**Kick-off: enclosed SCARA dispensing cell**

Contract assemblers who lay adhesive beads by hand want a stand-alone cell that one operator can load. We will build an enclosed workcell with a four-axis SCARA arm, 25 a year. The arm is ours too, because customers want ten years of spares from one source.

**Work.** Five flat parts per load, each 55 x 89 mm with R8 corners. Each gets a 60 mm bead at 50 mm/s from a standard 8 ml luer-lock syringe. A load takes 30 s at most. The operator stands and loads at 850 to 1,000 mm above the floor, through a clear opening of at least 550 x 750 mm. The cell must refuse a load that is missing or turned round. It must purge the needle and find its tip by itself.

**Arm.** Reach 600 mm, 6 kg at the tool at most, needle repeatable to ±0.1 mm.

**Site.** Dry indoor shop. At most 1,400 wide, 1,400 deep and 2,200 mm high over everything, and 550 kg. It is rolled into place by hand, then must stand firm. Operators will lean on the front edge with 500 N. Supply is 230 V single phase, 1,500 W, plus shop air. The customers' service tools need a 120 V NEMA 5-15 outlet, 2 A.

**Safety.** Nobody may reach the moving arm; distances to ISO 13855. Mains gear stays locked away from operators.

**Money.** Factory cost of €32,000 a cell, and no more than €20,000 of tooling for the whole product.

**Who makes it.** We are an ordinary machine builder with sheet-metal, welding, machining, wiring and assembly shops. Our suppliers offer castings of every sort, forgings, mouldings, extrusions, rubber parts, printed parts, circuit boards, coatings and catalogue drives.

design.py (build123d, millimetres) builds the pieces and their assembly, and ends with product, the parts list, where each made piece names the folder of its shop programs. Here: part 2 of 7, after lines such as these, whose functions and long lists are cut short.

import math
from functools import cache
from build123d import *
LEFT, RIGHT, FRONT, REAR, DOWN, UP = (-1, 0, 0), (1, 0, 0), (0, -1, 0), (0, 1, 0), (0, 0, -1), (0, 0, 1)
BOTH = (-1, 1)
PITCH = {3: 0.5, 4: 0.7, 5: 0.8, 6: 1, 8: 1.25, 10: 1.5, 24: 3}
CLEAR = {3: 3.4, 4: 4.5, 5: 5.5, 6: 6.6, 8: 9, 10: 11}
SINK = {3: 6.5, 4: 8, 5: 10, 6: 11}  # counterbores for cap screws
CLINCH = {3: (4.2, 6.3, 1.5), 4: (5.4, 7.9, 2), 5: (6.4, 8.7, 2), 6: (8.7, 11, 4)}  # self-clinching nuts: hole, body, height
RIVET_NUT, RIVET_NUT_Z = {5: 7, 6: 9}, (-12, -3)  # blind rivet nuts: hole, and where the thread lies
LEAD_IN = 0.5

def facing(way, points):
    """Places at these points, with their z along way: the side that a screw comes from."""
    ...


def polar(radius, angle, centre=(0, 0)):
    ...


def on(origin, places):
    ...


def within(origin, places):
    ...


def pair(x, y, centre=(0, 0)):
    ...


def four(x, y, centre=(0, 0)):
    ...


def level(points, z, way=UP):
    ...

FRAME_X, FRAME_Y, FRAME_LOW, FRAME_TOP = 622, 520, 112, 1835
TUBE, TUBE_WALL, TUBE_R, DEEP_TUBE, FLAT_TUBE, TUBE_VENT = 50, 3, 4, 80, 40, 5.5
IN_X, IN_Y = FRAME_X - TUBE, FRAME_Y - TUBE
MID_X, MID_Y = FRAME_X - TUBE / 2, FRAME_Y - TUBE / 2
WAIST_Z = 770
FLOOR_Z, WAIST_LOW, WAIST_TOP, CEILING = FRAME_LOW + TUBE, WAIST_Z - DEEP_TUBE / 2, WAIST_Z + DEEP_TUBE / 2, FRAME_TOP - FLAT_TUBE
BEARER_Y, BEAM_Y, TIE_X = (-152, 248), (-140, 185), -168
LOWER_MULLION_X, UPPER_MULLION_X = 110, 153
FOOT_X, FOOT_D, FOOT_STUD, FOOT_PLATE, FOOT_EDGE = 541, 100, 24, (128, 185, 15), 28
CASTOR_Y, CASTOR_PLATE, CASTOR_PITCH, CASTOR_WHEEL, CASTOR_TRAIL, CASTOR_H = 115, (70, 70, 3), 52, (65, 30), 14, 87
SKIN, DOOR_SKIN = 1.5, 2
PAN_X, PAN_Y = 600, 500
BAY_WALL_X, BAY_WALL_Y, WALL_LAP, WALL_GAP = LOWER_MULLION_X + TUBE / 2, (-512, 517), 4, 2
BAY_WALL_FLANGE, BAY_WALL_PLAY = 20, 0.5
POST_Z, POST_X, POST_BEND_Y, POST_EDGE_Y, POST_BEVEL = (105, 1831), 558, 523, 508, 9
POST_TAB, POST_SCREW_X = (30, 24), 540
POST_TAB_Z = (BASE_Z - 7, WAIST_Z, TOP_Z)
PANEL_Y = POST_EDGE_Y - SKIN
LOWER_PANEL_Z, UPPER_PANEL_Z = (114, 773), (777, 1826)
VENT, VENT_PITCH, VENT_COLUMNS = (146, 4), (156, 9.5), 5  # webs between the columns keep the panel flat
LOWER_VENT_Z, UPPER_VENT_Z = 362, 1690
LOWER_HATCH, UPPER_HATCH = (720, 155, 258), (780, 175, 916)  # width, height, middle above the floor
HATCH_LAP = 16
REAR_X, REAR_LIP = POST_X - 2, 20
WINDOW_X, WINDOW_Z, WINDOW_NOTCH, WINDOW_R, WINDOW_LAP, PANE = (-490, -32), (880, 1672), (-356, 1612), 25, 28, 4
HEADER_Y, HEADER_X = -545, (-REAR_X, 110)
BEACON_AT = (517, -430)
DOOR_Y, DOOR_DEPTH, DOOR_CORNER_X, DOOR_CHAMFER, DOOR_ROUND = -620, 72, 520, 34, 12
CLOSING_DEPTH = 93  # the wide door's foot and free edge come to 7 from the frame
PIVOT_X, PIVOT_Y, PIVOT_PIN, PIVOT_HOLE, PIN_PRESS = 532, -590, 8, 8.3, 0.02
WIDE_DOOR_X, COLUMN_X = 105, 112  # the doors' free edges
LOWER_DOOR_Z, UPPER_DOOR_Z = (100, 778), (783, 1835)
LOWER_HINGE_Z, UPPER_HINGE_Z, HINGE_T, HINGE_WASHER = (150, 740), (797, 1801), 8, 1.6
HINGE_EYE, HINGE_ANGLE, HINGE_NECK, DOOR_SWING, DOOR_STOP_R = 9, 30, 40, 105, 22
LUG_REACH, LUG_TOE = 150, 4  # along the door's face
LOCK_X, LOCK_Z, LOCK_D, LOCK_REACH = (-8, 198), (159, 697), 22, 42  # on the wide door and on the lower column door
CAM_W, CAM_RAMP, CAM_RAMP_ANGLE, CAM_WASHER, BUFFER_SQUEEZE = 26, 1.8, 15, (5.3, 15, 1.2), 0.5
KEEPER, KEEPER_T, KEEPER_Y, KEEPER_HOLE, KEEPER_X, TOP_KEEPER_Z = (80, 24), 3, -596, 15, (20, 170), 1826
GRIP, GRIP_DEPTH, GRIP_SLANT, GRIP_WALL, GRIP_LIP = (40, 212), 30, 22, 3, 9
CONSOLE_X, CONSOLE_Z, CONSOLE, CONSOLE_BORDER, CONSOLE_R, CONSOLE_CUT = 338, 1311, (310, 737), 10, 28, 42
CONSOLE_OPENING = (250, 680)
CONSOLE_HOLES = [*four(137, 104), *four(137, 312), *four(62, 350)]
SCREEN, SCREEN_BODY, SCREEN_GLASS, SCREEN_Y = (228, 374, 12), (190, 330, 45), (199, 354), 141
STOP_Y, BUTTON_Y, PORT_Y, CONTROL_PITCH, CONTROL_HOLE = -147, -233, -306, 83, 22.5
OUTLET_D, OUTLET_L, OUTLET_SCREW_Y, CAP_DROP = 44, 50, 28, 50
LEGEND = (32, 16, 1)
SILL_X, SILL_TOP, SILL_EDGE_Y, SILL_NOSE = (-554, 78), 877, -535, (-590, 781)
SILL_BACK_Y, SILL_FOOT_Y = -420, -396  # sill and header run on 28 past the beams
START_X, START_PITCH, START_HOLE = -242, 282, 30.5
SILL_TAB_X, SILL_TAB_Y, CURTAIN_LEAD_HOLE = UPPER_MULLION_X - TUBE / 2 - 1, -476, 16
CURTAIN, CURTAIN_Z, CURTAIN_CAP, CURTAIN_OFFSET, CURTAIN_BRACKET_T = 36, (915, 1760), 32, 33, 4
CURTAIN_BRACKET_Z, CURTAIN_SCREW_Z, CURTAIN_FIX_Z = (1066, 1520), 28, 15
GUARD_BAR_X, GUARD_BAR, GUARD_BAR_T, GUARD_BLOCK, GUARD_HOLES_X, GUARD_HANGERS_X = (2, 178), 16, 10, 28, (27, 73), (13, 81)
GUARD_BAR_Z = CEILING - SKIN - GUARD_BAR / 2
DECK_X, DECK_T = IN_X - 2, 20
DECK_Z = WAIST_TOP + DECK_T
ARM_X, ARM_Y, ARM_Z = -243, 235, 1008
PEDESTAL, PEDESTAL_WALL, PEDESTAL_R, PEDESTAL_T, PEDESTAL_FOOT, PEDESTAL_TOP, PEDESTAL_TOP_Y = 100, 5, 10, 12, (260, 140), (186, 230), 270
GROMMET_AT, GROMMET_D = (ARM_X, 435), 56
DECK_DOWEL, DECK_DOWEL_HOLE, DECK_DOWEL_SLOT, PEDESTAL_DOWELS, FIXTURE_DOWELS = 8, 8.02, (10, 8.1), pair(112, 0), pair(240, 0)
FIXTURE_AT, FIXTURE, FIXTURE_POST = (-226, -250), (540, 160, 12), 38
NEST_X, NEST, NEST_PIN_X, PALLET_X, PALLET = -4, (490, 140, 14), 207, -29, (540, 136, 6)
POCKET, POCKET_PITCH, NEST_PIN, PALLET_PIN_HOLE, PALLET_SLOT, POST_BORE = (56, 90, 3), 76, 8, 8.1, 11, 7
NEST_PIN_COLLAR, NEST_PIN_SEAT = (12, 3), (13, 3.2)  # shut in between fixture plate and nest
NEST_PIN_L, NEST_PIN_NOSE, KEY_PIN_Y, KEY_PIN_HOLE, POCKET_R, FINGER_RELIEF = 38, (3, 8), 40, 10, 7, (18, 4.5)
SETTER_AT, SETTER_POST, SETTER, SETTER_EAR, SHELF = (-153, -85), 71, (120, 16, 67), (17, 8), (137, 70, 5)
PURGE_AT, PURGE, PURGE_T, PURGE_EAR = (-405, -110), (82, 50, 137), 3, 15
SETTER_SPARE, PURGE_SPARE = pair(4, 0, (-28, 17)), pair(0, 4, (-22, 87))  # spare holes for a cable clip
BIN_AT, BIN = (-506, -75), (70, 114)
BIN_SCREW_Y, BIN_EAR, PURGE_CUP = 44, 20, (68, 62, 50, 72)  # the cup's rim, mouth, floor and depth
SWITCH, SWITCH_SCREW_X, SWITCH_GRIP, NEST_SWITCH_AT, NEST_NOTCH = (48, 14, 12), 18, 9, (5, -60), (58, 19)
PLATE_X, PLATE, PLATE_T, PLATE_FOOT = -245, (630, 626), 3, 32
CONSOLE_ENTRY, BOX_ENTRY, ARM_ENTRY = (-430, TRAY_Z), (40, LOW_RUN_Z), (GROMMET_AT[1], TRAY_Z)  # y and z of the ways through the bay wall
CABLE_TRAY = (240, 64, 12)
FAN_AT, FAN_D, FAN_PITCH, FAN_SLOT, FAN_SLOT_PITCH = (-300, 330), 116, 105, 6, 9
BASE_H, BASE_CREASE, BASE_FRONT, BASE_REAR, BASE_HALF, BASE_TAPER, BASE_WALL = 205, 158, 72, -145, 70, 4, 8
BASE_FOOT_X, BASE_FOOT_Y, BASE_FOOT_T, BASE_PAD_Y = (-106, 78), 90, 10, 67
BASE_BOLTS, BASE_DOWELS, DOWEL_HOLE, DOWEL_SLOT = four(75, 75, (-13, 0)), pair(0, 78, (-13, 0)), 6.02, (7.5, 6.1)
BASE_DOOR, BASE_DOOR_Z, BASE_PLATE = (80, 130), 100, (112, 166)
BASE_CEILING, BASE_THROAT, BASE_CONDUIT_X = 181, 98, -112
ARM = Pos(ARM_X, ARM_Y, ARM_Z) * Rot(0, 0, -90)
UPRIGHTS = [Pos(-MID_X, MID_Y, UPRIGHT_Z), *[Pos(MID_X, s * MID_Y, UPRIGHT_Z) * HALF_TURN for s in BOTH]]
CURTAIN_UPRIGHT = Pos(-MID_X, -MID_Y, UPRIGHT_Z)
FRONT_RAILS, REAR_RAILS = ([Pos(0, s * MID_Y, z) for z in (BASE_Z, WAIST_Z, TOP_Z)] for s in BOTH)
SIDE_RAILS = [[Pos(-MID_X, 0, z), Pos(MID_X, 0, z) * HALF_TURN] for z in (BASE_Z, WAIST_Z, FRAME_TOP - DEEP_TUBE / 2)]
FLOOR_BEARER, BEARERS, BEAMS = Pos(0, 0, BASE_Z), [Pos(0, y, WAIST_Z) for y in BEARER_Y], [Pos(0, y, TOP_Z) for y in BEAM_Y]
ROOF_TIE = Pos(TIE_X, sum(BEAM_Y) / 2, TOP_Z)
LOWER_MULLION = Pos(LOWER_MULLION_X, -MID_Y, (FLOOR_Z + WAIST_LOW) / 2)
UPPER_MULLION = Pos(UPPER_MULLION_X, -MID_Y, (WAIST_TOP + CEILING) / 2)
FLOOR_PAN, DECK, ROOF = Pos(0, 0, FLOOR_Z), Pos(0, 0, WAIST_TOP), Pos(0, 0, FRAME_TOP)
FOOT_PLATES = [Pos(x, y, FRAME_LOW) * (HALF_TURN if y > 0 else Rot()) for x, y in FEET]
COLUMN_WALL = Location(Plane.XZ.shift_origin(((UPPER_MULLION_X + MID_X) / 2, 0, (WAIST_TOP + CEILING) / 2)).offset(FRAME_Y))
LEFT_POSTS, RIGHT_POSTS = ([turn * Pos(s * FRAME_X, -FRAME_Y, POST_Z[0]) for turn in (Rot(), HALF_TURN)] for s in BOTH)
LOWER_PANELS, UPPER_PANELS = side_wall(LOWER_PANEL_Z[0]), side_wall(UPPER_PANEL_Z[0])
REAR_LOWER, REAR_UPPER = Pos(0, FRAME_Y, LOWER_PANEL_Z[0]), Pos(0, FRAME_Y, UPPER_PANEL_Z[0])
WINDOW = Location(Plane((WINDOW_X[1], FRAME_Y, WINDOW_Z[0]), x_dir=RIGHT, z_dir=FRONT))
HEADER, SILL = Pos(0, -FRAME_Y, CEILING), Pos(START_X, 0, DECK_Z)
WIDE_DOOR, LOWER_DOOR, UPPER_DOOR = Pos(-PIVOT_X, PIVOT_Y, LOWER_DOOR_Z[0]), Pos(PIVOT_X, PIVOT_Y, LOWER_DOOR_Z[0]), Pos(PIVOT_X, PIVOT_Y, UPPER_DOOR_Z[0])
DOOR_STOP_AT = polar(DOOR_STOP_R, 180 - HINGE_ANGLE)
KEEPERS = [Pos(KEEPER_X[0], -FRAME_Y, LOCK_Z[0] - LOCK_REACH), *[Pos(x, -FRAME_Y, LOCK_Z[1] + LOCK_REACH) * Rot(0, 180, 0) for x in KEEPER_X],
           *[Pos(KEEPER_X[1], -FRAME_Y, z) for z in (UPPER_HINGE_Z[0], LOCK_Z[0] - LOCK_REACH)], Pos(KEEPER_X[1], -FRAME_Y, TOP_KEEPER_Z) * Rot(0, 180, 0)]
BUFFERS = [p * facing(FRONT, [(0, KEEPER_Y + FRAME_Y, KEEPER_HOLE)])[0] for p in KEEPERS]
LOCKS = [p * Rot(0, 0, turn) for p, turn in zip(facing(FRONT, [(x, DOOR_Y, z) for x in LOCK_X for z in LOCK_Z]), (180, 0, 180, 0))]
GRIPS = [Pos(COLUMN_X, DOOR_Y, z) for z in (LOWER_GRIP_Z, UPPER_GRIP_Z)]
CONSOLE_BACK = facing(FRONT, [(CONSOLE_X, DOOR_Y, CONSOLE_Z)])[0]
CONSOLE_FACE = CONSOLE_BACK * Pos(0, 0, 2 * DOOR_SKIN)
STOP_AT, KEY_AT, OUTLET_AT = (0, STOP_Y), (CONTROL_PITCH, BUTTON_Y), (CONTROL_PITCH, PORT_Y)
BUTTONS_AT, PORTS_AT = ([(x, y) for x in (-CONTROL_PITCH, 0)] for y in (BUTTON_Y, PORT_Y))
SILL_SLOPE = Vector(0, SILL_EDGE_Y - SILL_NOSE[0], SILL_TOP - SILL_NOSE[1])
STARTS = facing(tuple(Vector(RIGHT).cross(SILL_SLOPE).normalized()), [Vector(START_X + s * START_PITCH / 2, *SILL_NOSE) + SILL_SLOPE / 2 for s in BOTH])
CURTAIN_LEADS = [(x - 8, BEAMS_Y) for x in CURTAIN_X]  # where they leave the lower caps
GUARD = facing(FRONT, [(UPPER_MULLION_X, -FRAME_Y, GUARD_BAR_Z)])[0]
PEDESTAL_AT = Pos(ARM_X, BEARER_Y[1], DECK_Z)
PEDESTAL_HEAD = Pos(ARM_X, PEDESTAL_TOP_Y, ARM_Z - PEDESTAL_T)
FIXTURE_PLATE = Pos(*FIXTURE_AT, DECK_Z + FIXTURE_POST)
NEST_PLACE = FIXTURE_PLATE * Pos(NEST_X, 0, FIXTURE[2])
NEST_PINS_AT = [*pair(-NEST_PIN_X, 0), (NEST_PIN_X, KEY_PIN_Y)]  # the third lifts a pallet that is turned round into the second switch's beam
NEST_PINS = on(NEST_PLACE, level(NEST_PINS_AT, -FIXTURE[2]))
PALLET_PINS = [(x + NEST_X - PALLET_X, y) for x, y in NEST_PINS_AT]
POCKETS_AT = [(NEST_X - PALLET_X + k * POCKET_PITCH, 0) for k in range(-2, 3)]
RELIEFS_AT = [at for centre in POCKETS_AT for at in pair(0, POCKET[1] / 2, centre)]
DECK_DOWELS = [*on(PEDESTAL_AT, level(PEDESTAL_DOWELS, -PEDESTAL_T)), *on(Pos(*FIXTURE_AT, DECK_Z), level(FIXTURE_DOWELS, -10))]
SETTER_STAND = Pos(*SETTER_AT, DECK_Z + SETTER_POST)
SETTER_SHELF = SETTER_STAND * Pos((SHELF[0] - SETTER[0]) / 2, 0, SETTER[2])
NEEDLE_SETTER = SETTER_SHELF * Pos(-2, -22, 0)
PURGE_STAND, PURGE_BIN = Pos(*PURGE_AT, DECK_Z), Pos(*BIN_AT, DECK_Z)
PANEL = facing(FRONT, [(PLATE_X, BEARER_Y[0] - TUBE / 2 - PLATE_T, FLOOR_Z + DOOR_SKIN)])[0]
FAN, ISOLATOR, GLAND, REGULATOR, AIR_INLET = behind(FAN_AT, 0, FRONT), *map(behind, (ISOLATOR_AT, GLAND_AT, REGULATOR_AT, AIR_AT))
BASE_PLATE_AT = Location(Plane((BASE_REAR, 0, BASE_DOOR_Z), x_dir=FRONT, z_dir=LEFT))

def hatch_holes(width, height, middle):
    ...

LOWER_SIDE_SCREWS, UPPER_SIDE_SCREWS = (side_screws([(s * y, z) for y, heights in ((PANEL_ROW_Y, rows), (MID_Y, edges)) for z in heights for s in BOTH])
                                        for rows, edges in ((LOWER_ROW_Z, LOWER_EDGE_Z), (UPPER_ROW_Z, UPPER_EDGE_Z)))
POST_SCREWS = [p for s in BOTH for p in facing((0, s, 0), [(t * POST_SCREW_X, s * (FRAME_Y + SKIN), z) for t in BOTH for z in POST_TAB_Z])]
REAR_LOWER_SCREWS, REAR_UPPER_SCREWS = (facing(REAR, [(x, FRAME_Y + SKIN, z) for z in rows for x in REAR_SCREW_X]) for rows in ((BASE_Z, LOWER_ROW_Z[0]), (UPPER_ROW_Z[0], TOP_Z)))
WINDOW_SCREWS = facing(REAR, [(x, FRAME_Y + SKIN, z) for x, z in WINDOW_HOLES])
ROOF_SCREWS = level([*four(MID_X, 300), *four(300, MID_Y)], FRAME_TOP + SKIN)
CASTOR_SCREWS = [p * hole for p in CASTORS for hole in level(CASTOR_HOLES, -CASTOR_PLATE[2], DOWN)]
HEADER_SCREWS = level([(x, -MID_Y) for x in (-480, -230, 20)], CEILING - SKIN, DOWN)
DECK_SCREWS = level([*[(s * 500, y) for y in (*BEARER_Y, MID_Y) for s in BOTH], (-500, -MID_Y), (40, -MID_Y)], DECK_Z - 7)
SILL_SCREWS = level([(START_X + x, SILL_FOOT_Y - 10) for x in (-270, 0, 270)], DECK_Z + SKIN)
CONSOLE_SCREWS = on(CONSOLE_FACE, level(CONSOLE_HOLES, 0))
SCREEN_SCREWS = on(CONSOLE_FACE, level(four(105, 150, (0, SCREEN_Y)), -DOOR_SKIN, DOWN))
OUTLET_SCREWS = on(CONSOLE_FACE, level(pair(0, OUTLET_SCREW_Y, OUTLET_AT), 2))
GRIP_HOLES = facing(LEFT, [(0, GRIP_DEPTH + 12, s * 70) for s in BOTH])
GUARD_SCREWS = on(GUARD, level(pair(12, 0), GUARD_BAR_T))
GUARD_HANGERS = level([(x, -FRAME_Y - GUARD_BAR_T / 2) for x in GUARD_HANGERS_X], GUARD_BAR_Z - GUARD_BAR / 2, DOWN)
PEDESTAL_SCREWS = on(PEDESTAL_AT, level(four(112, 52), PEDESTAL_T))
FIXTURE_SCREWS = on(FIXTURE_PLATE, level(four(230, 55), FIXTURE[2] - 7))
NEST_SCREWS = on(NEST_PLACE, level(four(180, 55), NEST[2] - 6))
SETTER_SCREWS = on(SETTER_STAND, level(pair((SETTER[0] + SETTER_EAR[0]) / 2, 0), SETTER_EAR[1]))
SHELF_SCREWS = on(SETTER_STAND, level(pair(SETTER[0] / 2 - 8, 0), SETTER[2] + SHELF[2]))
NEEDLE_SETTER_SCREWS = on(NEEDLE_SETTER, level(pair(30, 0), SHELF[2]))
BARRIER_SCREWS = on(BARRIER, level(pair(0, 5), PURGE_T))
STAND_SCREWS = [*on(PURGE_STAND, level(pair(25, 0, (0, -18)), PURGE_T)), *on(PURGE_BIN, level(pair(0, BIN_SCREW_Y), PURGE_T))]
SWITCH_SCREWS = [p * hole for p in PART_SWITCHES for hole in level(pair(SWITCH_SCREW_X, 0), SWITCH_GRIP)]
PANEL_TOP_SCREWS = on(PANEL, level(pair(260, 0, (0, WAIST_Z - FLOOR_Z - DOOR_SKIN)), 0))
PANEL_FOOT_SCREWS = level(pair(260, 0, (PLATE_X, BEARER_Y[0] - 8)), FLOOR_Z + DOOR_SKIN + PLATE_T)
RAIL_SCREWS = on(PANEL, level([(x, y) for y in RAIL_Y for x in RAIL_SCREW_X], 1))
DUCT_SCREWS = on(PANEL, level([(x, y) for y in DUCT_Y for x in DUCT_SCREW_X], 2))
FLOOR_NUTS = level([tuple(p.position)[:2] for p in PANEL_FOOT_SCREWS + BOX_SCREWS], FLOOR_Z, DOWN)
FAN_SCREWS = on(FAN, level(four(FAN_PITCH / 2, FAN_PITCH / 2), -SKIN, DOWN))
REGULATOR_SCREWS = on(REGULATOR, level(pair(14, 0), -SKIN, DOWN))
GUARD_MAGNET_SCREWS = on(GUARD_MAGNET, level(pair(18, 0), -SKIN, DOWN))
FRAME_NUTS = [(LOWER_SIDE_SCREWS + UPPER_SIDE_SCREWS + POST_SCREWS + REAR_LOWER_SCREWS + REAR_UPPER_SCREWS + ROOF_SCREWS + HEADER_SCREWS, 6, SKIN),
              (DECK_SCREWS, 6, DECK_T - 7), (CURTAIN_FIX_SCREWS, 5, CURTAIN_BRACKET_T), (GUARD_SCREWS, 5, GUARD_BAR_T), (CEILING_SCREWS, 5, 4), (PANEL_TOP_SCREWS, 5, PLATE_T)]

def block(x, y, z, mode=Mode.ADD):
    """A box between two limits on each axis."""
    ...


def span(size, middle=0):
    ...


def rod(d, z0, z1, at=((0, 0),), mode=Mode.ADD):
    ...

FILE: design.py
def bore(d, z0, z1, at=((0, 0),)):
    rod(d, z0, z1, at, Mode.SUBTRACT)


def drill(places, d, depth, start=0, mode=Mode.SUBTRACT):
    """Holes from start to depth under the places."""
    with Locations(*[p * Pos(0, 0, -(start + depth) / 2) for p in places]):
        Cylinder(d / 2, depth - start, mode=mode)


def tap(places, m, grip, length):
    """Blind threads that begin grip under the screws' heads, drilled three pitches deeper."""
    drill(places, m, grip + length, grip)
    drill(places, round(m - PITCH[m], 1), grip + length + 3 * PITCH[m], grip)


def counterbore(places, m, grip, above):
    drill(places, CLEAR[m], grip)
    drill(places, SINK[m], 0, -above)


def seat(place, d, depth):
    """A bore with a lead-in at its mouth."""
    drill([place], d, depth)
    with Locations(place * Pos(0, 0, -LEAD_IN / 2)):
        Cone(d / 2, d / 2 + LEAD_IN, LEAD_IN, mode=Mode.SUBTRACT)


def turned(profile, mode=Mode.ADD):
    """A solid of revolution about z, from (radius, z) corners."""
    with BuildSketch(Plane.XZ) as section:
        with BuildLine():
            Polyline(*profile, close=True)
        make_face()
    revolve(section.sketch, Axis.Z, mode=mode)


def outline(points, radii=0, plane=Plane.XY):
    """A flat face through the corners, rounded by one radius or by one for each."""
    with BuildSketch(plane) as face:
        with BuildLine():
            if radii:
                FilletPolyline(*points, radius=radii, close=True)
            else:
                Polyline(*points, close=True)
        make_face()
    return face.sketch


def prism(face, way, length, mode=Mode.ADD):
    extrude(face, length, dir=way, mode=mode)


def slab(size, z0, z1, radius, at=(0, 0), mode=Mode.ADD):
    """A rectangle with round corners, from z0 to z1."""
    with BuildSketch(Plane.XY.offset(z0)) as face:
        with Locations(at):
            RectangleRounded(size[0], size[1], radius)
    extrude(face.sketch, z1 - z0, mode=mode)


def slots(points, length, width, z0, z1, angle=0):
    with BuildSketch(Plane.XY.offset(z0)) as faces:
        with Locations(*points):
            SlotOverall(length, width, rotation=angle)
    extrude(faces.sketch, z1 - z0, mode=Mode.SUBTRACT)


def folded(points, t, plane=Plane.XY, radii=None):
    """The section of bent sheet that lies to the left of the line through the points; inside radii are t unless given."""
    line = [Vector(*p) for p in points]
    ways = [(b - a).normalized() for a, b in zip(line, line[1:])]
    lefts = [Vector(-w.Y, w.X) for w in ways]
    mitres = [lefts[0], *[(a + b) / (1 + a.dot(b)) for a, b in zip(lefts, lefts[1:])], lefts[-1]]
    other = [p + m * t for p, m in zip(line, mitres)]
    turns = [a.cross(b).Z > 0 for a, b in zip(ways, ways[1:])]
    radii = radii or [t] * len(turns)
    with BuildSketch(plane) as section:
        with BuildLine():
            FilletPolyline(*line, radius=[r + t * left for r, left in zip(radii, turns)])
            FilletPolyline(*other, radius=[r + t * (not left) for r, left in zip(radii, turns)])
            Line(line[0], other[0])
            Line(line[-1], other[-1])
        make_face()
    return section.sketch


def hexagon(flats, z0, z1):
    with BuildSketch(Plane.XY.offset(z0)) as face:
        RegularPolygon(flats / 2, 6, major_radius=False)
    extrude(face.sketch, z1 - z0)


# ================================================================ frame
def tube(size, place, wall=TUBE_WALL, radius=TUBE_R, studs=False):
    """A length of box tube about its middle, vented for welding. The rivet nuts' holes are drilled in the welded frame, from templates of panels and deck."""
    axis = size.index(max(size))
    plane = (Plane.YZ, Plane.ZX, Plane.XY)[axis]
    width, height = size[(axis + 1) % 3], size[(axis + 2) % 3]
    with BuildPart() as piece:
        with BuildSketch(plane):
            RectangleRounded(width, height, radius)
            RectangleRounded(width - 2 * wall, height - 2 * wall, max(radius - wall, 1), mode=Mode.SUBTRACT)
        extrude(amount=size[axis] / 2, both=True)
        for screws, m, grip in FRAME_NUTS:
            meeting = [p for p in within(place, screws) if all(abs(v) < s / 2 for v, s in zip((p * Pos(0, 0, -grip - 1)).position, size))]
            if meeting:
                drill(meeting, RIVET_NUT[m], grip + wall + 1, grip)
        if studs:
            drill(level(pair(FOOT_X, 0), -height / 2, DOWN), FOOT_STUD + 1, wall + 1)
        drill(facing(REAR, [(0, size[1] / 2, 0)]) if axis == 2 else level([(0, 0)], size[2] / 2), TUBE_VENT, wall + 1)
    return piece.part


def make_upright():
    return tube((TUBE, TUBE, FRAME_TOP - FRAME_LOW), UPRIGHTS[0])


def make_curtain_upright():
    return tube((TUBE, TUBE, FRAME_TOP - FRAME_LOW), CURTAIN_UPRIGHT)


def make_front_base_rail():
    return tube((2 * IN_X, TUBE, TUBE), FRONT_RAILS[0], studs=True)


def make_rear_base_rail():
    return tube((2 * IN_X, TUBE, TUBE), REAR_RAILS[0], studs=True)


def make_front_waist_rail():
    return tube((2 * IN_X, TUBE, DEEP_TUBE), FRONT_RAILS[1])


def make_rear_waist_rail():
    return tube((2 * IN_X, TUBE, DEEP_TUBE), REAR_RAILS[1])


def make_front_top_rail():
    return tube((2 * IN_X, TUBE, FLAT_TUBE), FRONT_RAILS[2])


def make_rear_top_rail():
    return tube((2 * IN_X, TUBE, FLAT_TUBE), REAR_RAILS[2])


def make_side_base_rail():
    return tube((TUBE, 2 * IN_Y, TUBE), SIDE_RAILS[0][0])


def make_side_waist_rail():
    return tube((TUBE, 2 * IN_Y, DEEP_TUBE), SIDE_RAILS[1][0])


def make_side_top_rail():
    return tube((TUBE, 2 * IN_Y, DEEP_TUBE), SIDE_RAILS[2][0])


def make_floor_bearer():
    return tube((2 * IN_X, TUBE, TUBE), FLOOR_BEARER)


def make_front_bearer():
    return tube((2 * IN_X, TUBE, DEEP_TUBE), BEARERS[0])


def make_rear_bearer():
    return tube((2 * IN_X, TUBE, DEEP_TUBE), BEARERS[1])


def make_lamp_beam():
    return tube((2 * IN_X, TUBE, FLAT_TUBE), BEAMS[0])


def make_roof_beam():
    return tube((2 * IN_X, TUBE, FLAT_TUBE), BEAMS[1])


def make_roof_tie():
    return tube((FLAT_TUBE, BEAM_Y[1] - BEAM_Y[0] - TUBE, FLAT_TUBE), ROOF_TIE)


def make_lower_mullion():
    return tube((TUBE, TUBE, WAIST_LOW - FLOOR_Z), LOWER_MULLION)


def make_upper_mullion():
    return tube((TUBE, TUBE, CEILING - WAIST_TOP), UPPER_MULLION)


def make_foot_plate():
    with BuildPart() as piece:
        slab(FOOT_PLATE, -FOOT_PLATE[2], 0, 5, (0, FOOT_PLATE[1] / 2 - FOOT_EDGE))
        bore(FOOT_STUD, -FOOT_PLATE[2], 0)
        drill(within(FOOT_PLATES[0], CASTOR_SCREWS[:4]), 6, CASTOR_PLATE[2] + FOOT_PLATE[2])
    return piece.part


def make_floor_pan():
    notch = TUBE + 10
    with BuildPart() as piece:
        with BuildSketch():
            Rectangle(2 * PAN_X, 2 * PAN_Y)
            with Locations(*four(MID_X, MID_Y), (LOWER_MULLION_X, -MID_Y)):
                RectangleRounded(notch, notch, 4, mode=Mode.SUBTRACT)
        extrude(amount=DOOR_SKIN)
        drill(within(FLOOR_PAN, FLOOR_NUTS), CLINCH[5][0], DOOR_SKIN)
    return piece.part


def make_column_wall():
    """Shuts the arm's room off from the upper door: it laps mullion, upright and both rails, and is notched for the guard bar."""
    x, y = (MID_X - UPPER_MULLION_X - TUBE) / 2 + 10, (CEILING - WAIST_TOP) / 2 + WALL_LAP
    notch = (COLUMN_WALL.inverse() * Pos(GUARD_BAR_X[1] + 1, 0, GUARD_BAR_Z - GUARD_BAR / 2 - WALL_GAP)).position
    with BuildPart() as piece:
        prism(outline([(-x, -y), (x, -y), (x, y), (notch.X, y), (notch.X, notch.Y), (-x, notch.Y)], 2), UP, SKIN)
    return piece.part


def make_bay_wall():
    """Shuts the mains gear behind the locked door off from the room behind the lower door.
    It is welded to the floor pan, the mullion and the four tubes that lie in its notches; its rear edge is flanged."""
    low, top, (front, rear) = FLOOR_Z + DOOR_SKIN, WAIST_TOP - 1, BAY_WALL_Y
    with BuildPart() as piece:
        prism(folded([(front, 0), (rear, 0), (rear, BAY_WALL_FLANGE)], SKIN, Plane.XZ.offset(-low)), REAR, top - low)
        with BuildSketch() as openings:
            with Locations(*[(y, WAIST_Z) for y in (-MID_Y, *BEARER_Y, MID_Y)]):
                RectangleRounded(TUBE + 2 * BAY_WALL_PLAY, DEEP_TUBE, 1)
            with Locations(CONSOLE_ENTRY, BOX_ENTRY, ARM_ENTRY):
                Circle(GROMMET_D / 2)
        extrude(openings.sketch, BAY_WALL_FLANGE, mode=Mode.SUBTRACT)
    return piece.part


def make_cable_tray():
    length, half, height = CABLE_TRAY[0], CABLE_TRAY[1] / 2, CABLE_TRAY[2]
    with BuildPart() as piece:
        prism(folded([(-half, height), (-half, 0), (half, 0), (half, height)], SKIN, Plane.YZ), RIGHT, length)
    return piece.part


def make_hinge_arm():
    """A gooseneck that leaves the door's edge room to swing. Each door's two are welded on a setting bar through their pin holes, and its lugs likewise."""
    knee = (-HINGE_NECK, HINGE_NECK * math.tan(math.radians(HINGE_ANGLE)))
    root = -FRAME_Y - PIVOT_Y
    with BuildPart() as piece:
        with BuildSketch():
            with Locations((knee[0] / 2, knee[1] / 2)):
                SlotCenterToCenter(math.hypot(*knee), 2 * HINGE_EYE, rotation=-HINGE_ANGLE)
            add(outline([(knee[0] - HINGE_EYE, knee[1]), (knee[0] + HINGE_EYE, knee[1]), (knee[0] + 20, root), (knee[0] - 20, root)]))
            with Locations((0, 0), DOOR_STOP_AT):
                Circle((PIVOT_PIN - PIN_PRESS) / 2, mode=Mode.SUBTRACT)
        extrude(amount=HINGE_T)
    return piece.part


def make_hinge_lug():
    """Welded to the door's face and to its chamfer, so that the pin stands between the two seams. Its tail meets the stop pin,
    and its long toe spreads that moment along the door's skin."""
    tail = 180 - HINGE_ANGLE - DOOR_SWING - math.degrees(math.asin(PIVOT_PIN / 2 / DOOR_STOP_R))
    skin, slant = DOOR_Y + DOOR_SKIN - PIVOT_Y, DOOR_CORNER_X - PIVOT_X + PIVOT_Y - DOOR_Y - DOOR_SKIN * math.sqrt(2)
    with BuildPart() as piece:
        with BuildSketch():
            Circle(HINGE_EYE)
            add(outline([(-LUG_REACH, skin + LUG_TOE), (-LUG_REACH, skin), (-20, skin), (-7, -7 - slant), (19, 19 - slant), polar(DOOR_STOP_R + 4, 22), polar(DOOR_STOP_R + 4, tail),
                         polar(HINGE_EYE - 1, tail), polar(HINGE_EYE, 125)]))
            Circle(PIVOT_HOLE / 2, mode=Mode.SUBTRACT)
        extrude(amount=HINGE_T)
    return piece.part


def make_keeper():
    reach = KEEPER_Y + FRAME_Y
    with BuildPart() as piece:
        extrude(folded([(reach, KEEPER[1]), (reach, 0), (0, 0)], KEEPER_T, Plane.YZ), KEEPER[0] / 2, both=True)
        drill(within(KEEPERS[0], BUFFERS[:1]), CLINCH[6][0], KEEPER_T)
    return piece.part


# ================================================================ posts and panels
@cache
def make_left_post():
    inner, height = FRAME_X - POST_X, POST_Z[1] - POST_Z[0]
    bend = (-SKIN, FRAME_Y - POST_BEND_Y)
    tip = (inner, bend[1] - inner - SKIN)
    tabs = [span(POST_TAB[1], z - POST_Z[0]) for z in POST_TAB_Z]
    with BuildPart() as piece:
        prism(folded([(-SKIN, FRAME_Y - POST_EDGE_Y), bend, tip, (inner, -SKIN), (inner + POST_TAB[0], -SKIN)], SKIN, radii=[2, 2, 2]), UP, height)
        for gap in zip((0, *[t[1] for t in tabs]), (*[t[0] for t in tabs], height)):
            block((inner - 2 * SKIN, inner + POST_TAB[0]), (-5, 0), gap, Mode.SUBTRACT)
        face = Plane((*bend, 0), x_dir=(1, -1, 0), z_dir=(-1, -1, 0))
        for z, way in ((0, 1), (height, -1)):
            extrude(outline([(-20, z), (20, z), (4, z + way * POST_BEVEL), (-20, z + way * POST_BEVEL)], plane=face), 20, both=True, mode=Mode.SUBTRACT)
        drill(within(LEFT_POSTS[0], POST_SCREWS[:3]), CLEAR[6], SKIN)
    return piece.part


def make_right_post():
    with BuildPart() as piece:
        add(make_left_post())
        mirror(about=Plane.YZ, mode=Mode.REPLACE)
    return piece.part


def side_panel(heights, hatch, screws, place, first_vent, way, full_rows, short_rows):
    """A flat panel with a band of vent slots that turns a corner, and a hatch for a conveyor or ducts."""
    columns = [(k - (VENT_COLUMNS - 1) / 2) * VENT_PITCH[0] for k in range(VENT_COLUMNS)]
    vents = [(x, first_vent - heights[0] + way * row * VENT_PITCH[1]) for row in range(full_rows + short_rows) for x in (columns if row < full_rows else [way * columns[-1]])]
    with BuildPart() as piece:
        with BuildSketch():
            with Locations((0, (heights[1] - heights[0]) / 2)):
                RectangleRounded(2 * PANEL_Y, heights[1] - heights[0], 2)
            with Locations((0, hatch[2] - heights[0])):
                RectangleRounded(hatch[0], hatch[1], 3, mode=Mode.SUBTRACT)
            with Locations(*vents):
                SlotOverall(*VENT, mode=Mode.SUBTRACT)
            with Locations(*hatch_holes(hatch[0], hatch[1], hatch[2] - heights[0])):
                Circle(CLEAR[4] / 2, mode=Mode.SUBTRACT)
        extrude(amount=SKIN)
        drill(within(place, screws[:len(screws) // 2]), CLEAR[6], SKIN)
    return piece.part


def make_lower_side_panel():
    return side_panel(LOWER_PANEL_Z, LOWER_HATCH, LOWER_SIDE_SCREWS, LOWER_PANELS[0], LOWER_VENT_Z, 1, 7, 10)


def make_upper_side_panel():
    return side_panel(UPPER_PANEL_Z, UPPER_HATCH, UPPER_SIDE_SCREWS, UPPER_PANELS[0], UPPER_VENT_Z, -1, 8, 8)


def hatch_cover(width, height, middle):
    with BuildPart() as piece:
        slab((width + 2 * HATCH_LAP, height + 2 * HATCH_LAP), 0, DOOR_SKIN, 3)
        bore(CLINCH[4][0], 0, DOOR_SKIN, hatch_holes(width, height, 0))
    return piece.part


def make_lower_hatch():
    return hatch_cover(*LOWER_HATCH)


def make_upper_hatch():
    return hatch_cover(*UPPER_HATCH)


def rear_panel(height, low_notch, high_notch):
    """A shallow channel between the rear posts, its corners notched for their tabs."""
    with BuildPart() as piece:
        prism(folded([(-REAR_X, REAR_LIP), (-REAR_X, 0), (REAR_X, 0), (REAR_X, REAR_LIP)], SKIN), UP, height)
        for s in BOTH:
            for z in ((0, low_notch), (height - high_notch, height)):
                block((s * (POST_X - POST_TAB[0] - 2), s * REAR_X), (0, REAR_LIP), z, Mode.SUBTRACT)
    return piece.part


def make_rear_lower_panel():
    with BuildPart() as piece:
        add(rear_panel(LOWER_PANEL_Z[1] - LOWER_PANEL_Z[0], 38, 18))
        for places, d in ((REAR_LOWER_SCREWS, CLEAR[6]), (FAN_SCREWS + REGULATOR_SCREWS, CLEAR[4]), ([ISOLATOR], CONTROL_HOLE), ([GLAND], 20.5), ([AIR_INLET], 12.5)):
            drill(within(REAR_LOWER, places), d, SKIN, -SKIN)
        with BuildSketch(Plane.XZ):
            with Locations((60, 500)):
                with GridLocations(*VENT_PITCH, 2, 10):
                    SlotOverall(*VENT)
            for row in range(-5, 6):  # the fan's finger guard
                with Locations((FAN_AT[0], FAN_AT[1] - LOWER_PANEL_Z[0] + row * FAN_SLOT_PITCH)):
                    SlotOverall(round(math.sqrt(FAN_D ** 2 - (2 * row * FAN_SLOT_PITCH) ** 2)), FAN_SLOT)
        extrude(amount=-SKIN, mode=Mode.SUBTRACT)
    return piece.part


def window_outline(grow, plane=Plane.XY):
    """The window about its lower right corner, with the step in its upper edge."""
    left, top = WINDOW_X[0] - WINDOW_X[1] - grow, WINDOW_Z[1] - WINDOW_Z[0] + grow
    step, shelf = WINDOW_NOTCH[0] - WINDOW_X[1] - grow, WINDOW_NOTCH[1] - WINDOW_Z[0] + grow
    return outline([(left, -grow), (grow, -grow), (grow, top), (step, top), (step, shelf), (left, shelf)], WINDOW_R, plane)


def make_rear_upper_panel():
    with BuildPart() as piece:
        add(rear_panel(FRAME_TOP - 2 - UPPER_PANEL_Z[0], 8, 33))
        prism(window_outline(0, Plane(REAR_UPPER.inverse() * WINDOW)), REAR, SKIN, Mode.SUBTRACT)
        drill(within(REAR_UPPER, REAR_UPPER_SCREWS), CLEAR[6], SKIN)
        drill(within(REAR_UPPER, WINDOW_SCREWS + GUARD_MAGNET_SCREWS), CLEAR[4], SKIN)
    return piece.part


def make_window():
    with BuildPart() as piece:
        prism(window_outline(WINDOW_LAP), UP, PANE)
        drill(within(WINDOW, WINDOW_SCREWS), CLEAR[5], SKIN + PANE)
    return piece.part


def make_window_frame():
    with BuildPart() as piece:
        prism(window_outline(WINDOW_LAP), UP, DOOR_SKIN)
        prism(window_outline(0), UP, DOOR_SKIN, Mode.SUBTRACT)
        drill(within(WINDOW, WINDOW_SCREWS), CLINCH[4][0], SKIN + DOOR_SKIN)
    return piece.part


def make_roof():
    cut = -HEADER_Y - FRAME_Y
    with BuildPart() as piece:
        prism(outline([(-FRAME_X, FRAME_Y), (-FRAME_X, -FRAME_Y), (cut - FRAME_X, HEADER_Y), (FRAME_X - cut, HEADER_Y), (FRAME_X, -FRAME_Y), (FRAME_X, FRAME_Y)], 3), UP, SKIN)
        drill(within(ROOF, ROOF_SCREWS), CLEAR[6], SKIN)
        bore(START_HOLE, 0, SKIN, [BEACON_AT])
    return piece.part


def make_header():
    front, top = HEADER_Y + FRAME_Y, FLAT_TUBE - 1
    with BuildPart() as piece:
        prism(folded([(-8, top), (front, top), (front, -SKIN), (SILL_BACK_Y + FRAME_Y, -SKIN)], SKIN, Plane.YZ.offset(HEADER_X[0])), RIGHT, HEADER_X[1] - HEADER_X[0])
        drill(within(HEADER, HEADER_SCREWS), CLEAR[6], SKIN)
        drill(within(HEADER, GUARD_HANGERS), CLINCH[4][0], GUARD_BAR + SKIN)
    return piece.part


def make_sill():
    """Its top lies 6 under the curtain's lowest beam from bar to bar; at the mullion a closed tab carries it on."""
    top, (left, right), end = SILL_TOP - DECK_Z, (x - START_X for x in SILL_X), SILL_TAB_X - START_X
    back = [(SILL_FOOT_Y, SKIN), (SILL_BACK_Y, SKIN), (SILL_BACK_Y, top)]
    with BuildPart() as piece:
        prism(folded([*back, (SILL_EDGE_Y, top), (SILL_NOSE[0], SILL_NOSE[1] - DECK_Z)], SKIN, Plane.YZ.offset(left)), RIGHT, right - left)
        prism(folded([*back, (SILL_TAB_Y, top)], SKIN, Plane.YZ.offset(right)), RIGHT, end - 3 * SKIN - right)
        prism(folded([(end, SKIN), (end, top), (right, top)], SKIN, Plane.XZ.offset(-SILL_TAB_Y)), REAR, SILL_BACK_Y - 3 * SKIN - SILL_TAB_Y)
        drill(within(SILL, level(CURTAIN_LEADS[1:], SILL_TOP)), CURTAIN_LEAD_HOLE, SKIN)
        drill(within(SILL, STARTS), START_HOLE, SKIN + 1, -1)
        drill(within(SILL, SILL_SCREWS), CLEAR[5], SKIN)
    return piece.part


def make_sill_cheek():
    """It stands on the deck and carries whoever leans on the sill."""
    top, low, back, edge = SILL_TOP - DECK_Z - SKIN, SILL_NOSE[1] - DECK_Z + 2, SILL_BACK_Y - SKIN, -FRAME_Y - 8
    run = SILL_SLOPE.Y / SILL_SLOPE.Z
    slope = [(SILL_EDGE_Y + SKIN * math.hypot(1, run) - run * (top + SKIN - z), z) for z in (top, low)]
    with BuildPart() as piece:
        prism(outline([(back, 0), (back, top), *slope, (edge, low), (edge, 0)], 2), UP, SKIN)
    return piece.part

# ================================================================ doors
def door(free_edge, heights, depth=DOOR_DEPTH):
    """A pan hinged on the right, about its pivot: chamfered on the hinge side, with a deep return on the other. Depth is that of the return and the foot."""
    edge, corner, face, height, t = free_edge - PIVOT_X, DOOR_CORNER_X - PIVOT_X, DOOR_Y - PIVOT_Y, heights[1] - heights[0], DOOR_SKIN
    back, tip = face + DOOR_DEPTH, (corner + DOOR_CHAMFER, face + DOOR_CHAMFER)
    flange = (edge + 3 * t, corner - 8)
    with BuildPart() as piece:
        prism(folded([(edge, face + depth), (edge, face), (corner, face), tip], t, radii=[t, DOOR_ROUND]), UP, height)
        for z, way, rear in ((0, 1, face + depth), (height, -1, back)):
            block((flange[0] - t, flange[1] + t), (face, face + t), (z, z + way * 3 * t), Mode.SUBTRACT)
            lip = [(face, z + way * 3 * t), (face, z), (rear, z)][::way]
            prism(folded(lip, t, Plane.YZ.offset(flange[0])), RIGHT, flange[1] - flange[0])
            ear = [(flange[1], face + 6), (corner + 1, face + 6), (tip[0] - 4, tip[1] + 1), (tip[0] - 4, back), *[(tip[0] - 12, rear)] * (rear > back), (flange[1], rear)]
            prism(outline(ear, plane=Plane.XY.offset(z)), (0, 0, way), t)
    return piece.part


def grip_outline(inset, y, start=0):
    wide, narrow = GRIP[1] / 2 - inset, GRIP[1] / 2 - GRIP_SLANT - inset * 0.6
    corners = [(start, -wide), (6, -wide), (GRIP[0] - inset, -narrow), (GRIP[0] - inset, narrow), (6, wide), (start, wide)]
    return outline(corners, plane=Plane.XZ.offset(-y))


def column_door(heights, place, grip):
    with BuildPart() as piece:
        add(door(COLUMN_X, heights))
        prism(grip_outline(0, 0).moved(place.inverse() * grip), REAR, GRIP_DEPTH, Mode.SUBTRACT)
        drill(within(place, on(grip, GRIP_HOLES)), 4.5, DOOR_SKIN)
    return piece.part


def make_wide_door():
    with BuildPart() as piece:
        add(door(-WIDE_DOOR_X, LOWER_DOOR_Z, CLOSING_DEPTH))
        mirror(about=Plane.YZ, mode=Mode.REPLACE)
        drill(within(WIDE_DOOR, LOCKS[:2]), CONTROL_HOLE, DOOR_SKIN)
    return piece.part


def make_lower_door():
    with BuildPart() as piece:
        add(column_door(LOWER_DOOR_Z, LOWER_DOOR, GRIPS[0]))
        drill(within(LOWER_DOOR, LOCKS[2:]), CONTROL_HOLE, DOOR_SKIN)
    return piece.part


def make_upper_door():
    with BuildPart() as piece:
        add(column_door(UPPER_DOOR_Z, UPPER_DOOR, GRIPS[1]))
        with BuildSketch(UPPER_DOOR.inverse() * CONSOLE_BACK):
            RectangleRounded(*CONSOLE_OPENING, 8)
        extrude(amount=-DOOR_SKIN, mode=Mode.SUBTRACT)
        drill(within(UPPER_DOOR, CONSOLE_SCREWS), CLINCH[4][0], 3 * DOOR_SKIN)
    return piece.part


def make_grip():
    gap = 0.4
    with BuildPart() as piece:
        prism(grip_outline(gap, 0), REAR, GRIP_DEPTH - gap)
        prism(grip_outline(gap + GRIP_WALL, 0), REAR, GRIP_DEPTH - gap - GRIP_WALL, Mode.SUBTRACT)
        with BuildPart():  # the lip that the fingers pull on
            prism(grip_outline(gap + 1, 0), REAR, GRIP_WALL)
            block((0, GRIP[0] - gap - GRIP_WALL - GRIP_LIP), (0, GRIP_WALL), span(GRIP[1]), Mode.SUBTRACT)
        for hole in GRIP_HOLES:
            block((DOOR_SKIN, 14), (GRIP_DEPTH - gap, hole.position.Y + 6), span(12, hole.position.Z))
        drill(GRIP_HOLES, 2.7, 12, DOOR_SKIN)
    return piece.part


def make_console_frame():
    x, y = CONSOLE[0] / 2, CONSOLE[1] / 2
    with BuildPart() as piece:
        prism(outline([(-x, -y), (x, -y), (x, y), (-x, y)], [CONSOLE_R, 2, CONSOLE_R, CONSOLE_R]), UP, DOOR_SKIN)
        slab(CONSOLE_OPENING, 0, DOOR_SKIN, 8, mode=Mode.SUBTRACT)
        bore(CLEAR[4], 0, DOOR_SKIN, CONSOLE_HOLES)
    return piece.part


def make_console_plate():
    x, y, r = CONSOLE[0] / 2 - CONSOLE_BORDER, CONSOLE[1] / 2 - CONSOLE_BORDER, CONSOLE_R - CONSOLE_BORDER
    with BuildPart() as piece:
        prism(outline([(-x, -y), (x - CONSOLE_CUT, -y), (x, CONSOLE_CUT - y), (x, y), (-x, y)], r), DOWN, DOOR_SKIN)
        slab((SCREEN_BODY[0] + 2, SCREEN_BODY[1] + 2), -DOOR_SKIN, 0, 3, (0, SCREEN_Y), Mode.SUBTRACT)
        bore(CONTROL_HOLE, -DOOR_SKIN, 0, [STOP_AT, KEY_AT, *BUTTONS_AT, *PORTS_AT])
        bore(OUTLET_D + 1, -DOOR_SKIN, 0, [OUTLET_AT])
        drill(within(CONSOLE_FACE, CONSOLE_SCREWS + SCREEN_SCREWS), CLEAR[4], DOOR_SKIN)
        drill(within(CONSOLE_FACE, OUTLET_SCREWS), CLINCH[3][0], 2 + DOOR_SKIN)
    return piece.part


def make_legend_plate():
    with BuildPart() as piece:
        slab(LEGEND, 0, LEGEND[2], 1)
    return piece.part


def lock_cam_blank():
    half = CAM_W / 2
    with BuildPart() as blank:
        prism(outline([(-half, -10), (half, -10), (half, LOCK_REACH - 8), (-half, LOCK_REACH - 8)], 5), DOWN, KEEPER_T)
        block(span(8.3), span(8.3), (-KEEPER_T, 0), Mode.SUBTRACT)
    return blank.part


def make_lock_cam():
    """The ramps along its edges ride up the keeper and draw the door onto its buffers."""
    half, run = CAM_W / 2, CAM_RAMP / math.tan(math.radians(CAM_RAMP_ANGLE))
    with BuildPart() as piece:
        add(lock_cam_blank())
        for s in BOTH:
            extrude(outline([(s * (half - run), 0), (s * half, -CAM_RAMP), (s * half, 0)], plane=Plane.XZ), LOCK_REACH, both=True, mode=Mode.SUBTRACT)
    return piece.part


# ================================================================ guarding, deck and fixtures
def make_curtain_bracket():
    """Two chamfered ears, and between them a body with a nub; cut flat."""
    top = CURTAIN_SCREW_Z + 10
    side = [(CURTAIN_OFFSET + 12, top), (-3, top), (-8, top - 7), (-8, 20), (0, 20), (0, 15), (-5, 15), (-5, 3), (-10, 3)]
    with BuildPart() as piece:
        prism(outline([*side, *[(x, -y) for x, y in side[::-1]]], 1.5), UP, CURTAIN_BRACKET_T)
        bore(CLEAR[4], 0, CURTAIN_BRACKET_T, pair(0, CURTAIN_SCREW_Z))
        bore(CLEAR[5], 0, CURTAIN_BRACKET_T, pair(0, CURTAIN_FIX_Z, (CURTAIN_OFFSET, 0)))
    return piece.part


def make_guard_bar():
    start, end = (x - UPPER_MULLION_X for x in GUARD_BAR_X)
    with BuildPart() as piece:
        block((start, end), span(GUARD_BAR), (0, GUARD_BAR_T))
        block((start, start + GUARD_BAR), span(GUARD_BAR), (GUARD_BAR_T, GUARD_BLOCK))
        drill(within(GUARD, GUARD_HANGERS), CLEAR[4], GUARD_BAR)
        drill(within(GUARD, GUARD_SCREWS), CLEAR[5], GUARD_BAR_T)
        bore(CLEAR[3], 0, GUARD_BAR_T, [(x - UPPER_MULLION_X, 0) for x in GUARD_HOLES_X])
    return piece.part


def make_deck():
    notch_x, notch_y = UPPER_MULLION_X - TUBE / 2 - 6, 6 - IN_Y
    with BuildPart() as piece:
        prism(outline([(-DECK_X, -FRAME_Y), (notch_x, -FRAME_Y), (notch_x, notch_y), (DECK_X, notch_y), (DECK_X, FRAME_Y - 1), (-DECK_X, FRAME_Y - 1)], 10), UP, DECK_T)
        counterbore(within(DECK, DECK_SCREWS), 6, DECK_T, 7)
        for screws, m in ((PEDESTAL_SCREWS, 10), (FIXTURE_SCREWS + SETTER_SCREWS, 6), (SILL_SCREWS + STAND_SCREWS, 5)):
            bore(m, 0, DECK_T, [tuple(p.position)[:2] for p in screws])
        bore(DECK_DOWEL - PIN_PRESS, 0, DECK_T, [tuple(p.position)[:2] for p in DECK_DOWELS])
        bore(GROMMET_D, 0, DECK_T, [GROMMET_AT])
    return piece.part


def dowelled(points, thick):
    """A hole and a slot for two of the deck's dowels."""
    bore(DECK_DOWEL_HOLE, 0, thick, points[:1])
    slots(points[1:], *DECK_DOWEL_SLOT, 0, thick)


def pedestal_foot_plate(stock=0):
    with BuildPart() as plate:
        slab(PEDESTAL_FOOT, -stock, PEDESTAL_T, 8)
    return plate.part


def pedestal_top_plate(stock=0):
    with BuildPart() as plate:
        slab(PEDESTAL_TOP, 0, PEDESTAL_T + stock, 4)
    return plate.part


def make_pedestal_foot():
    with BuildPart() as piece:
        add(pedestal_foot_plate())
        drill(within(PEDESTAL_AT, PEDESTAL_SCREWS), CLEAR[10], PEDESTAL_T)
        dowelled(PEDESTAL_DOWELS, PEDESTAL_T)
    return piece.part


def make_pedestal_column():
    return tube((PEDESTAL, PEDESTAL, ARM_Z - DECK_Z - 2 * PEDESTAL_T), PEDESTAL_AT * Pos(0, 0, (ARM_Z - DECK_Z) / 2), PEDESTAL_WALL, PEDESTAL_R)


def make_pedestal_top():
    with BuildPart() as piece:
        add(pedestal_top_plate())
        drill(within(PEDESTAL_HEAD, on(ARM, level(BASE_BOLTS, 0))), 8, PEDESTAL_T)
        drill(within(PEDESTAL_HEAD, on(ARM, level(BASE_DOWELS, 0))), 6 - PIN_PRESS, PEDESTAL_T)
    return piece.part


def spacer_profile(outside, inside, length):
    r, hole = outside / 2, inside / 2
    return [(hole, 0), (r - LEAD_IN, 0), (r, LEAD_IN), (r, length - LEAD_IN), (r - LEAD_IN, length), (hole, length)]


FIXTURE_POST_PROFILE, SETTER_POST_PROFILE = spacer_profile(24, POST_BORE, FIXTURE_POST), spacer_profile(24, POST_BORE, SETTER_POST)


def make_fixture_post():
    with BuildPart() as piece:
        turned(FIXTURE_POST_PROFILE)
    return piece.part


def make_setter_post():
    with BuildPart() as piece:
        turned(SETTER_POST_PROFILE)
    return piece.part


def make_fixture_plate():
    with BuildPart() as piece:
        slab((FIXTURE[0], FIXTURE[1] + 4), 0, FIXTURE[2], 5)
        counterbore(within(FIXTURE_PLATE, FIXTURE_SCREWS), 6, FIXTURE[2], 7)
        drill(within(FIXTURE_PLATE, NEST_SCREWS), 5, NEST[2] + FIXTURE[2])
        drill(within(FIXTURE_PLATE, SWITCH_SCREWS[:2]), 3, SWITCH_GRIP + FIXTURE[2])
        drill(within(FIXTURE_PLATE, NEST_PINS), NEST_PIN - PIN_PRESS, 0, -FIXTURE[2])
        dowelled(FIXTURE_DOWELS, FIXTURE[2])
    return piece.part


def make_nest():
    with BuildPart() as piece:
        slab(NEST, 0, NEST[2], 4)
        counterbore(within(NEST_PLACE, NEST_SCREWS), 5, NEST[2], 6)
        bore(CLEAR[NEST_PIN], 0, NEST[2], NEST_PINS_AT)
        bore(NEST_PIN_SEAT[0], 0, NEST_PIN_SEAT[1], NEST_PINS_AT)
        slab((NEST_NOTCH[0], 2 * NEST_NOTCH[1]), 0, NEST[2], 5.5, (NEST_SWITCH_AT[0] - NEST_X, -NEST[1] / 2), Mode.SUBTRACT)
    return piece.part


def make_pallet():
    with BuildPart() as piece:
        slab(PALLET, 0, PALLET[2], 4)
        with BuildSketch(Plane.XY.offset(PALLET[2])):
            with Locations(*POCKETS_AT):
                RectangleRounded(POCKET[0], POCKET[1], POCKET_R)
        extrude(amount=-POCKET[2], mode=Mode.SUBTRACT)
        bore(FINGER_RELIEF[0], PALLET[2] - FINGER_RELIEF[1], PALLET[2], RELIEFS_AT)
        bore(PALLET_PIN_HOLE, 0, PALLET[2], PALLET_PINS[:1])
        slots(PALLET_PINS[1:2], PALLET_SLOT, PALLET_PIN_HOLE, 0, PALLET[2])  # room for the acetal to grow
        bore(KEY_PIN_HOLE, 0, PALLET[2], PALLET_PINS[2:])
    return piece.part


def make_setter_stand():
    half, ear = SETTER[0] / 2, SETTER[0] / 2 + SETTER_EAR[0]
    with BuildPart() as piece:
        side = [(ear, 0), (ear, SETTER_EAR[1]), (half, SETTER_EAR[1]), (half, SETTER[2])]
        extrude(outline([*side, *[(-x, z) for x, z in side[::-1]]], [1, 1, 3.2, 1, 1, 3.2, 1, 1], Plane.XZ), SETTER[1] / 2, both=True)
        drill(within(SETTER_STAND, SETTER_SCREWS), CLEAR[6], SETTER_EAR[1])
        tap(within(SETTER_STAND, SHELF_SCREWS), 4, SHELF[2], 10)
        tap(within(SETTER_STAND, SWITCH_SCREWS[2:]), 3, SWITCH_GRIP, 9)
        tap(facing(FRONT, [(x, -SETTER[1] / 2, z) for x, z in SETTER_SPARE]), 3, 0, 9)
    return piece.part


def make_setter_shelf():
    with BuildPart() as piece:
        slab(SHELF, 0, SHELF[2], 3)
        drill(within(SETTER_SHELF, SHELF_SCREWS), CLEAR[4], SHELF[2])
        drill(within(SETTER_SHELF, NEEDLE_SETTER_SCREWS), CLEAR[3], SHELF[2])
        drill(within(SETTER_SHELF, [NEEDLE_SETTER]), 14, 0, -SHELF[2])
    return piece.part


def make_purge_stand():
    width, depth, height = PURGE
    with BuildPart() as piece:
        extrude(folded([(depth, height), (0, height), (0, PURGE_T), (-30, PURGE_T)], PURGE_T, Plane.YZ), width / 2, both=True)
        block((width / 2, width / 2 + PURGE_EAR), (10, depth), (height - PURGE_T, height))
        with BuildSketch(Plane.XZ):
            with Locations((-5, height - 28)):
                RectangleRounded(22, 30, 3)
            with Locations(*PURGE_SPARE):
                Circle(CLEAR[3] / 2)
        extrude(amount=-PURGE_T, mode=Mode.SUBTRACT)
        drill(within(PURGE_STAND, STAND_SCREWS[:2]), CLEAR[5], PURGE_T)
        drill(within(PURGE_STAND, BARRIER_SCREWS), CLEAR[3], PURGE_T)
    return piece.part


def make_purge_bin():
    """Carries a throw-away cup by its rim; its floor is closed and its screws stand outside."""
    with BuildPart() as piece:
        slab((BIN[0], BIN[0]), 0, BIN[1], 6)
        slab((BIN_EAR, 2 * BIN_SCREW_Y + BIN_EAR), 0, PURGE_T, 6)
        slab((BIN[0] - 2 * PURGE_T, BIN[0] - 2 * PURGE_T), PURGE_T, BIN[1], 3, mode=Mode.SUBTRACT)
        drill(within(PURGE_BIN, STAND_SCREWS[2:]), CLEAR[5], PURGE_T)
    return piece.part


def make_electrical_plate():
    with BuildPart() as piece:
        extrude(folded([(0, -PLATE_FOOT), (0, 0), (PLATE[1], 0)][::-1], PLATE_T, Plane.YZ), PLATE[0] / 2, both=True)
        drill(within(PANEL, PANEL_TOP_SCREWS + PANEL_FOOT_SCREWS), CLEAR[5], PLATE_T)
        drill(within(PANEL, RAIL_SCREWS + DUCT_SCREWS), CLINCH[4][0], 2 + PLATE_T)
    return piece.part


# ================================================================ arm: castings and covers
def base_section(z, inset=0):
    """The base's plan at height z. It widens up to the crease, and its front is crowned, which gives the draft."""
    taper = BASE_TAPER * max(1 - z / BASE_CREASE, 0)
    front, half, rear = BASE_FRONT - taper - inset, BASE_HALF - taper - inset, BASE_REAR + inset
    side = [(front - 2, half), (-35, half), (-80, half - 10), (rear, half - 10)]
    radii = [24 - inset, 100, 100, 5]
    return outline([(front, 0), *side, *[(x, -y) for x, y in side[::-1]]], [20, *radii, *radii[::-1]], Plane.XY.offset(z))


def base_outside(stock=0):
    x0, x1 = BASE_FOOT_X
    with BuildPart() as body:
        loft([base_section(z) for z in (-stock, BASE_CREASE, BASE_H + stock)], ruled=True)
        plan = [(x1, 0), (x1 - 2, BASE_FOOT_Y), (x0 + 2, BASE_FOOT_Y), (x0, 0), (x0 + 2, -BASE_FOOT_Y), (x1 - 2, -BASE_FOOT_Y)]
        with BuildPart():
            prism(outline(plan, 10, Plane.XY.offset(-stock)), UP, 30)
            wedge = [(-BASE_FOOT_Y - 1, -10), (BASE_FOOT_Y + 1, -10), (BASE_FOOT_Y + 1, BASE_FOOT_T + 2), (0, BASE_FOOT_T + 4), (-BASE_FOOT_Y - 1, BASE_FOOT_T + 2)]
            extrude(outline(wedge, plane=Plane.YZ), 200, both=True, mode=Mode.INTERSECT)
    return body.part


def base_room(past=0):
    """The cored hollow, open below, at the rear and under the shoulder; past lengthens the three mouths."""
    with BuildPart() as room:
        loft([base_section(z, BASE_WALL) for z in (-past, BASE_CREASE, BASE_CEILING)], ruled=True)
        fillet(room.faces().sort_by(Axis.Z)[-1].edges(), 4)
        rod(BASE_THROAT, BASE_CEILING - 5, BASE_H + past)
        with BuildSketch(BASE_PLATE_AT * Pos(0, 0, past)):
            RectangleRounded(*BASE_DOOR, 10)
        extrude(amount=-past - BASE_WALL - 2)
    return room.part
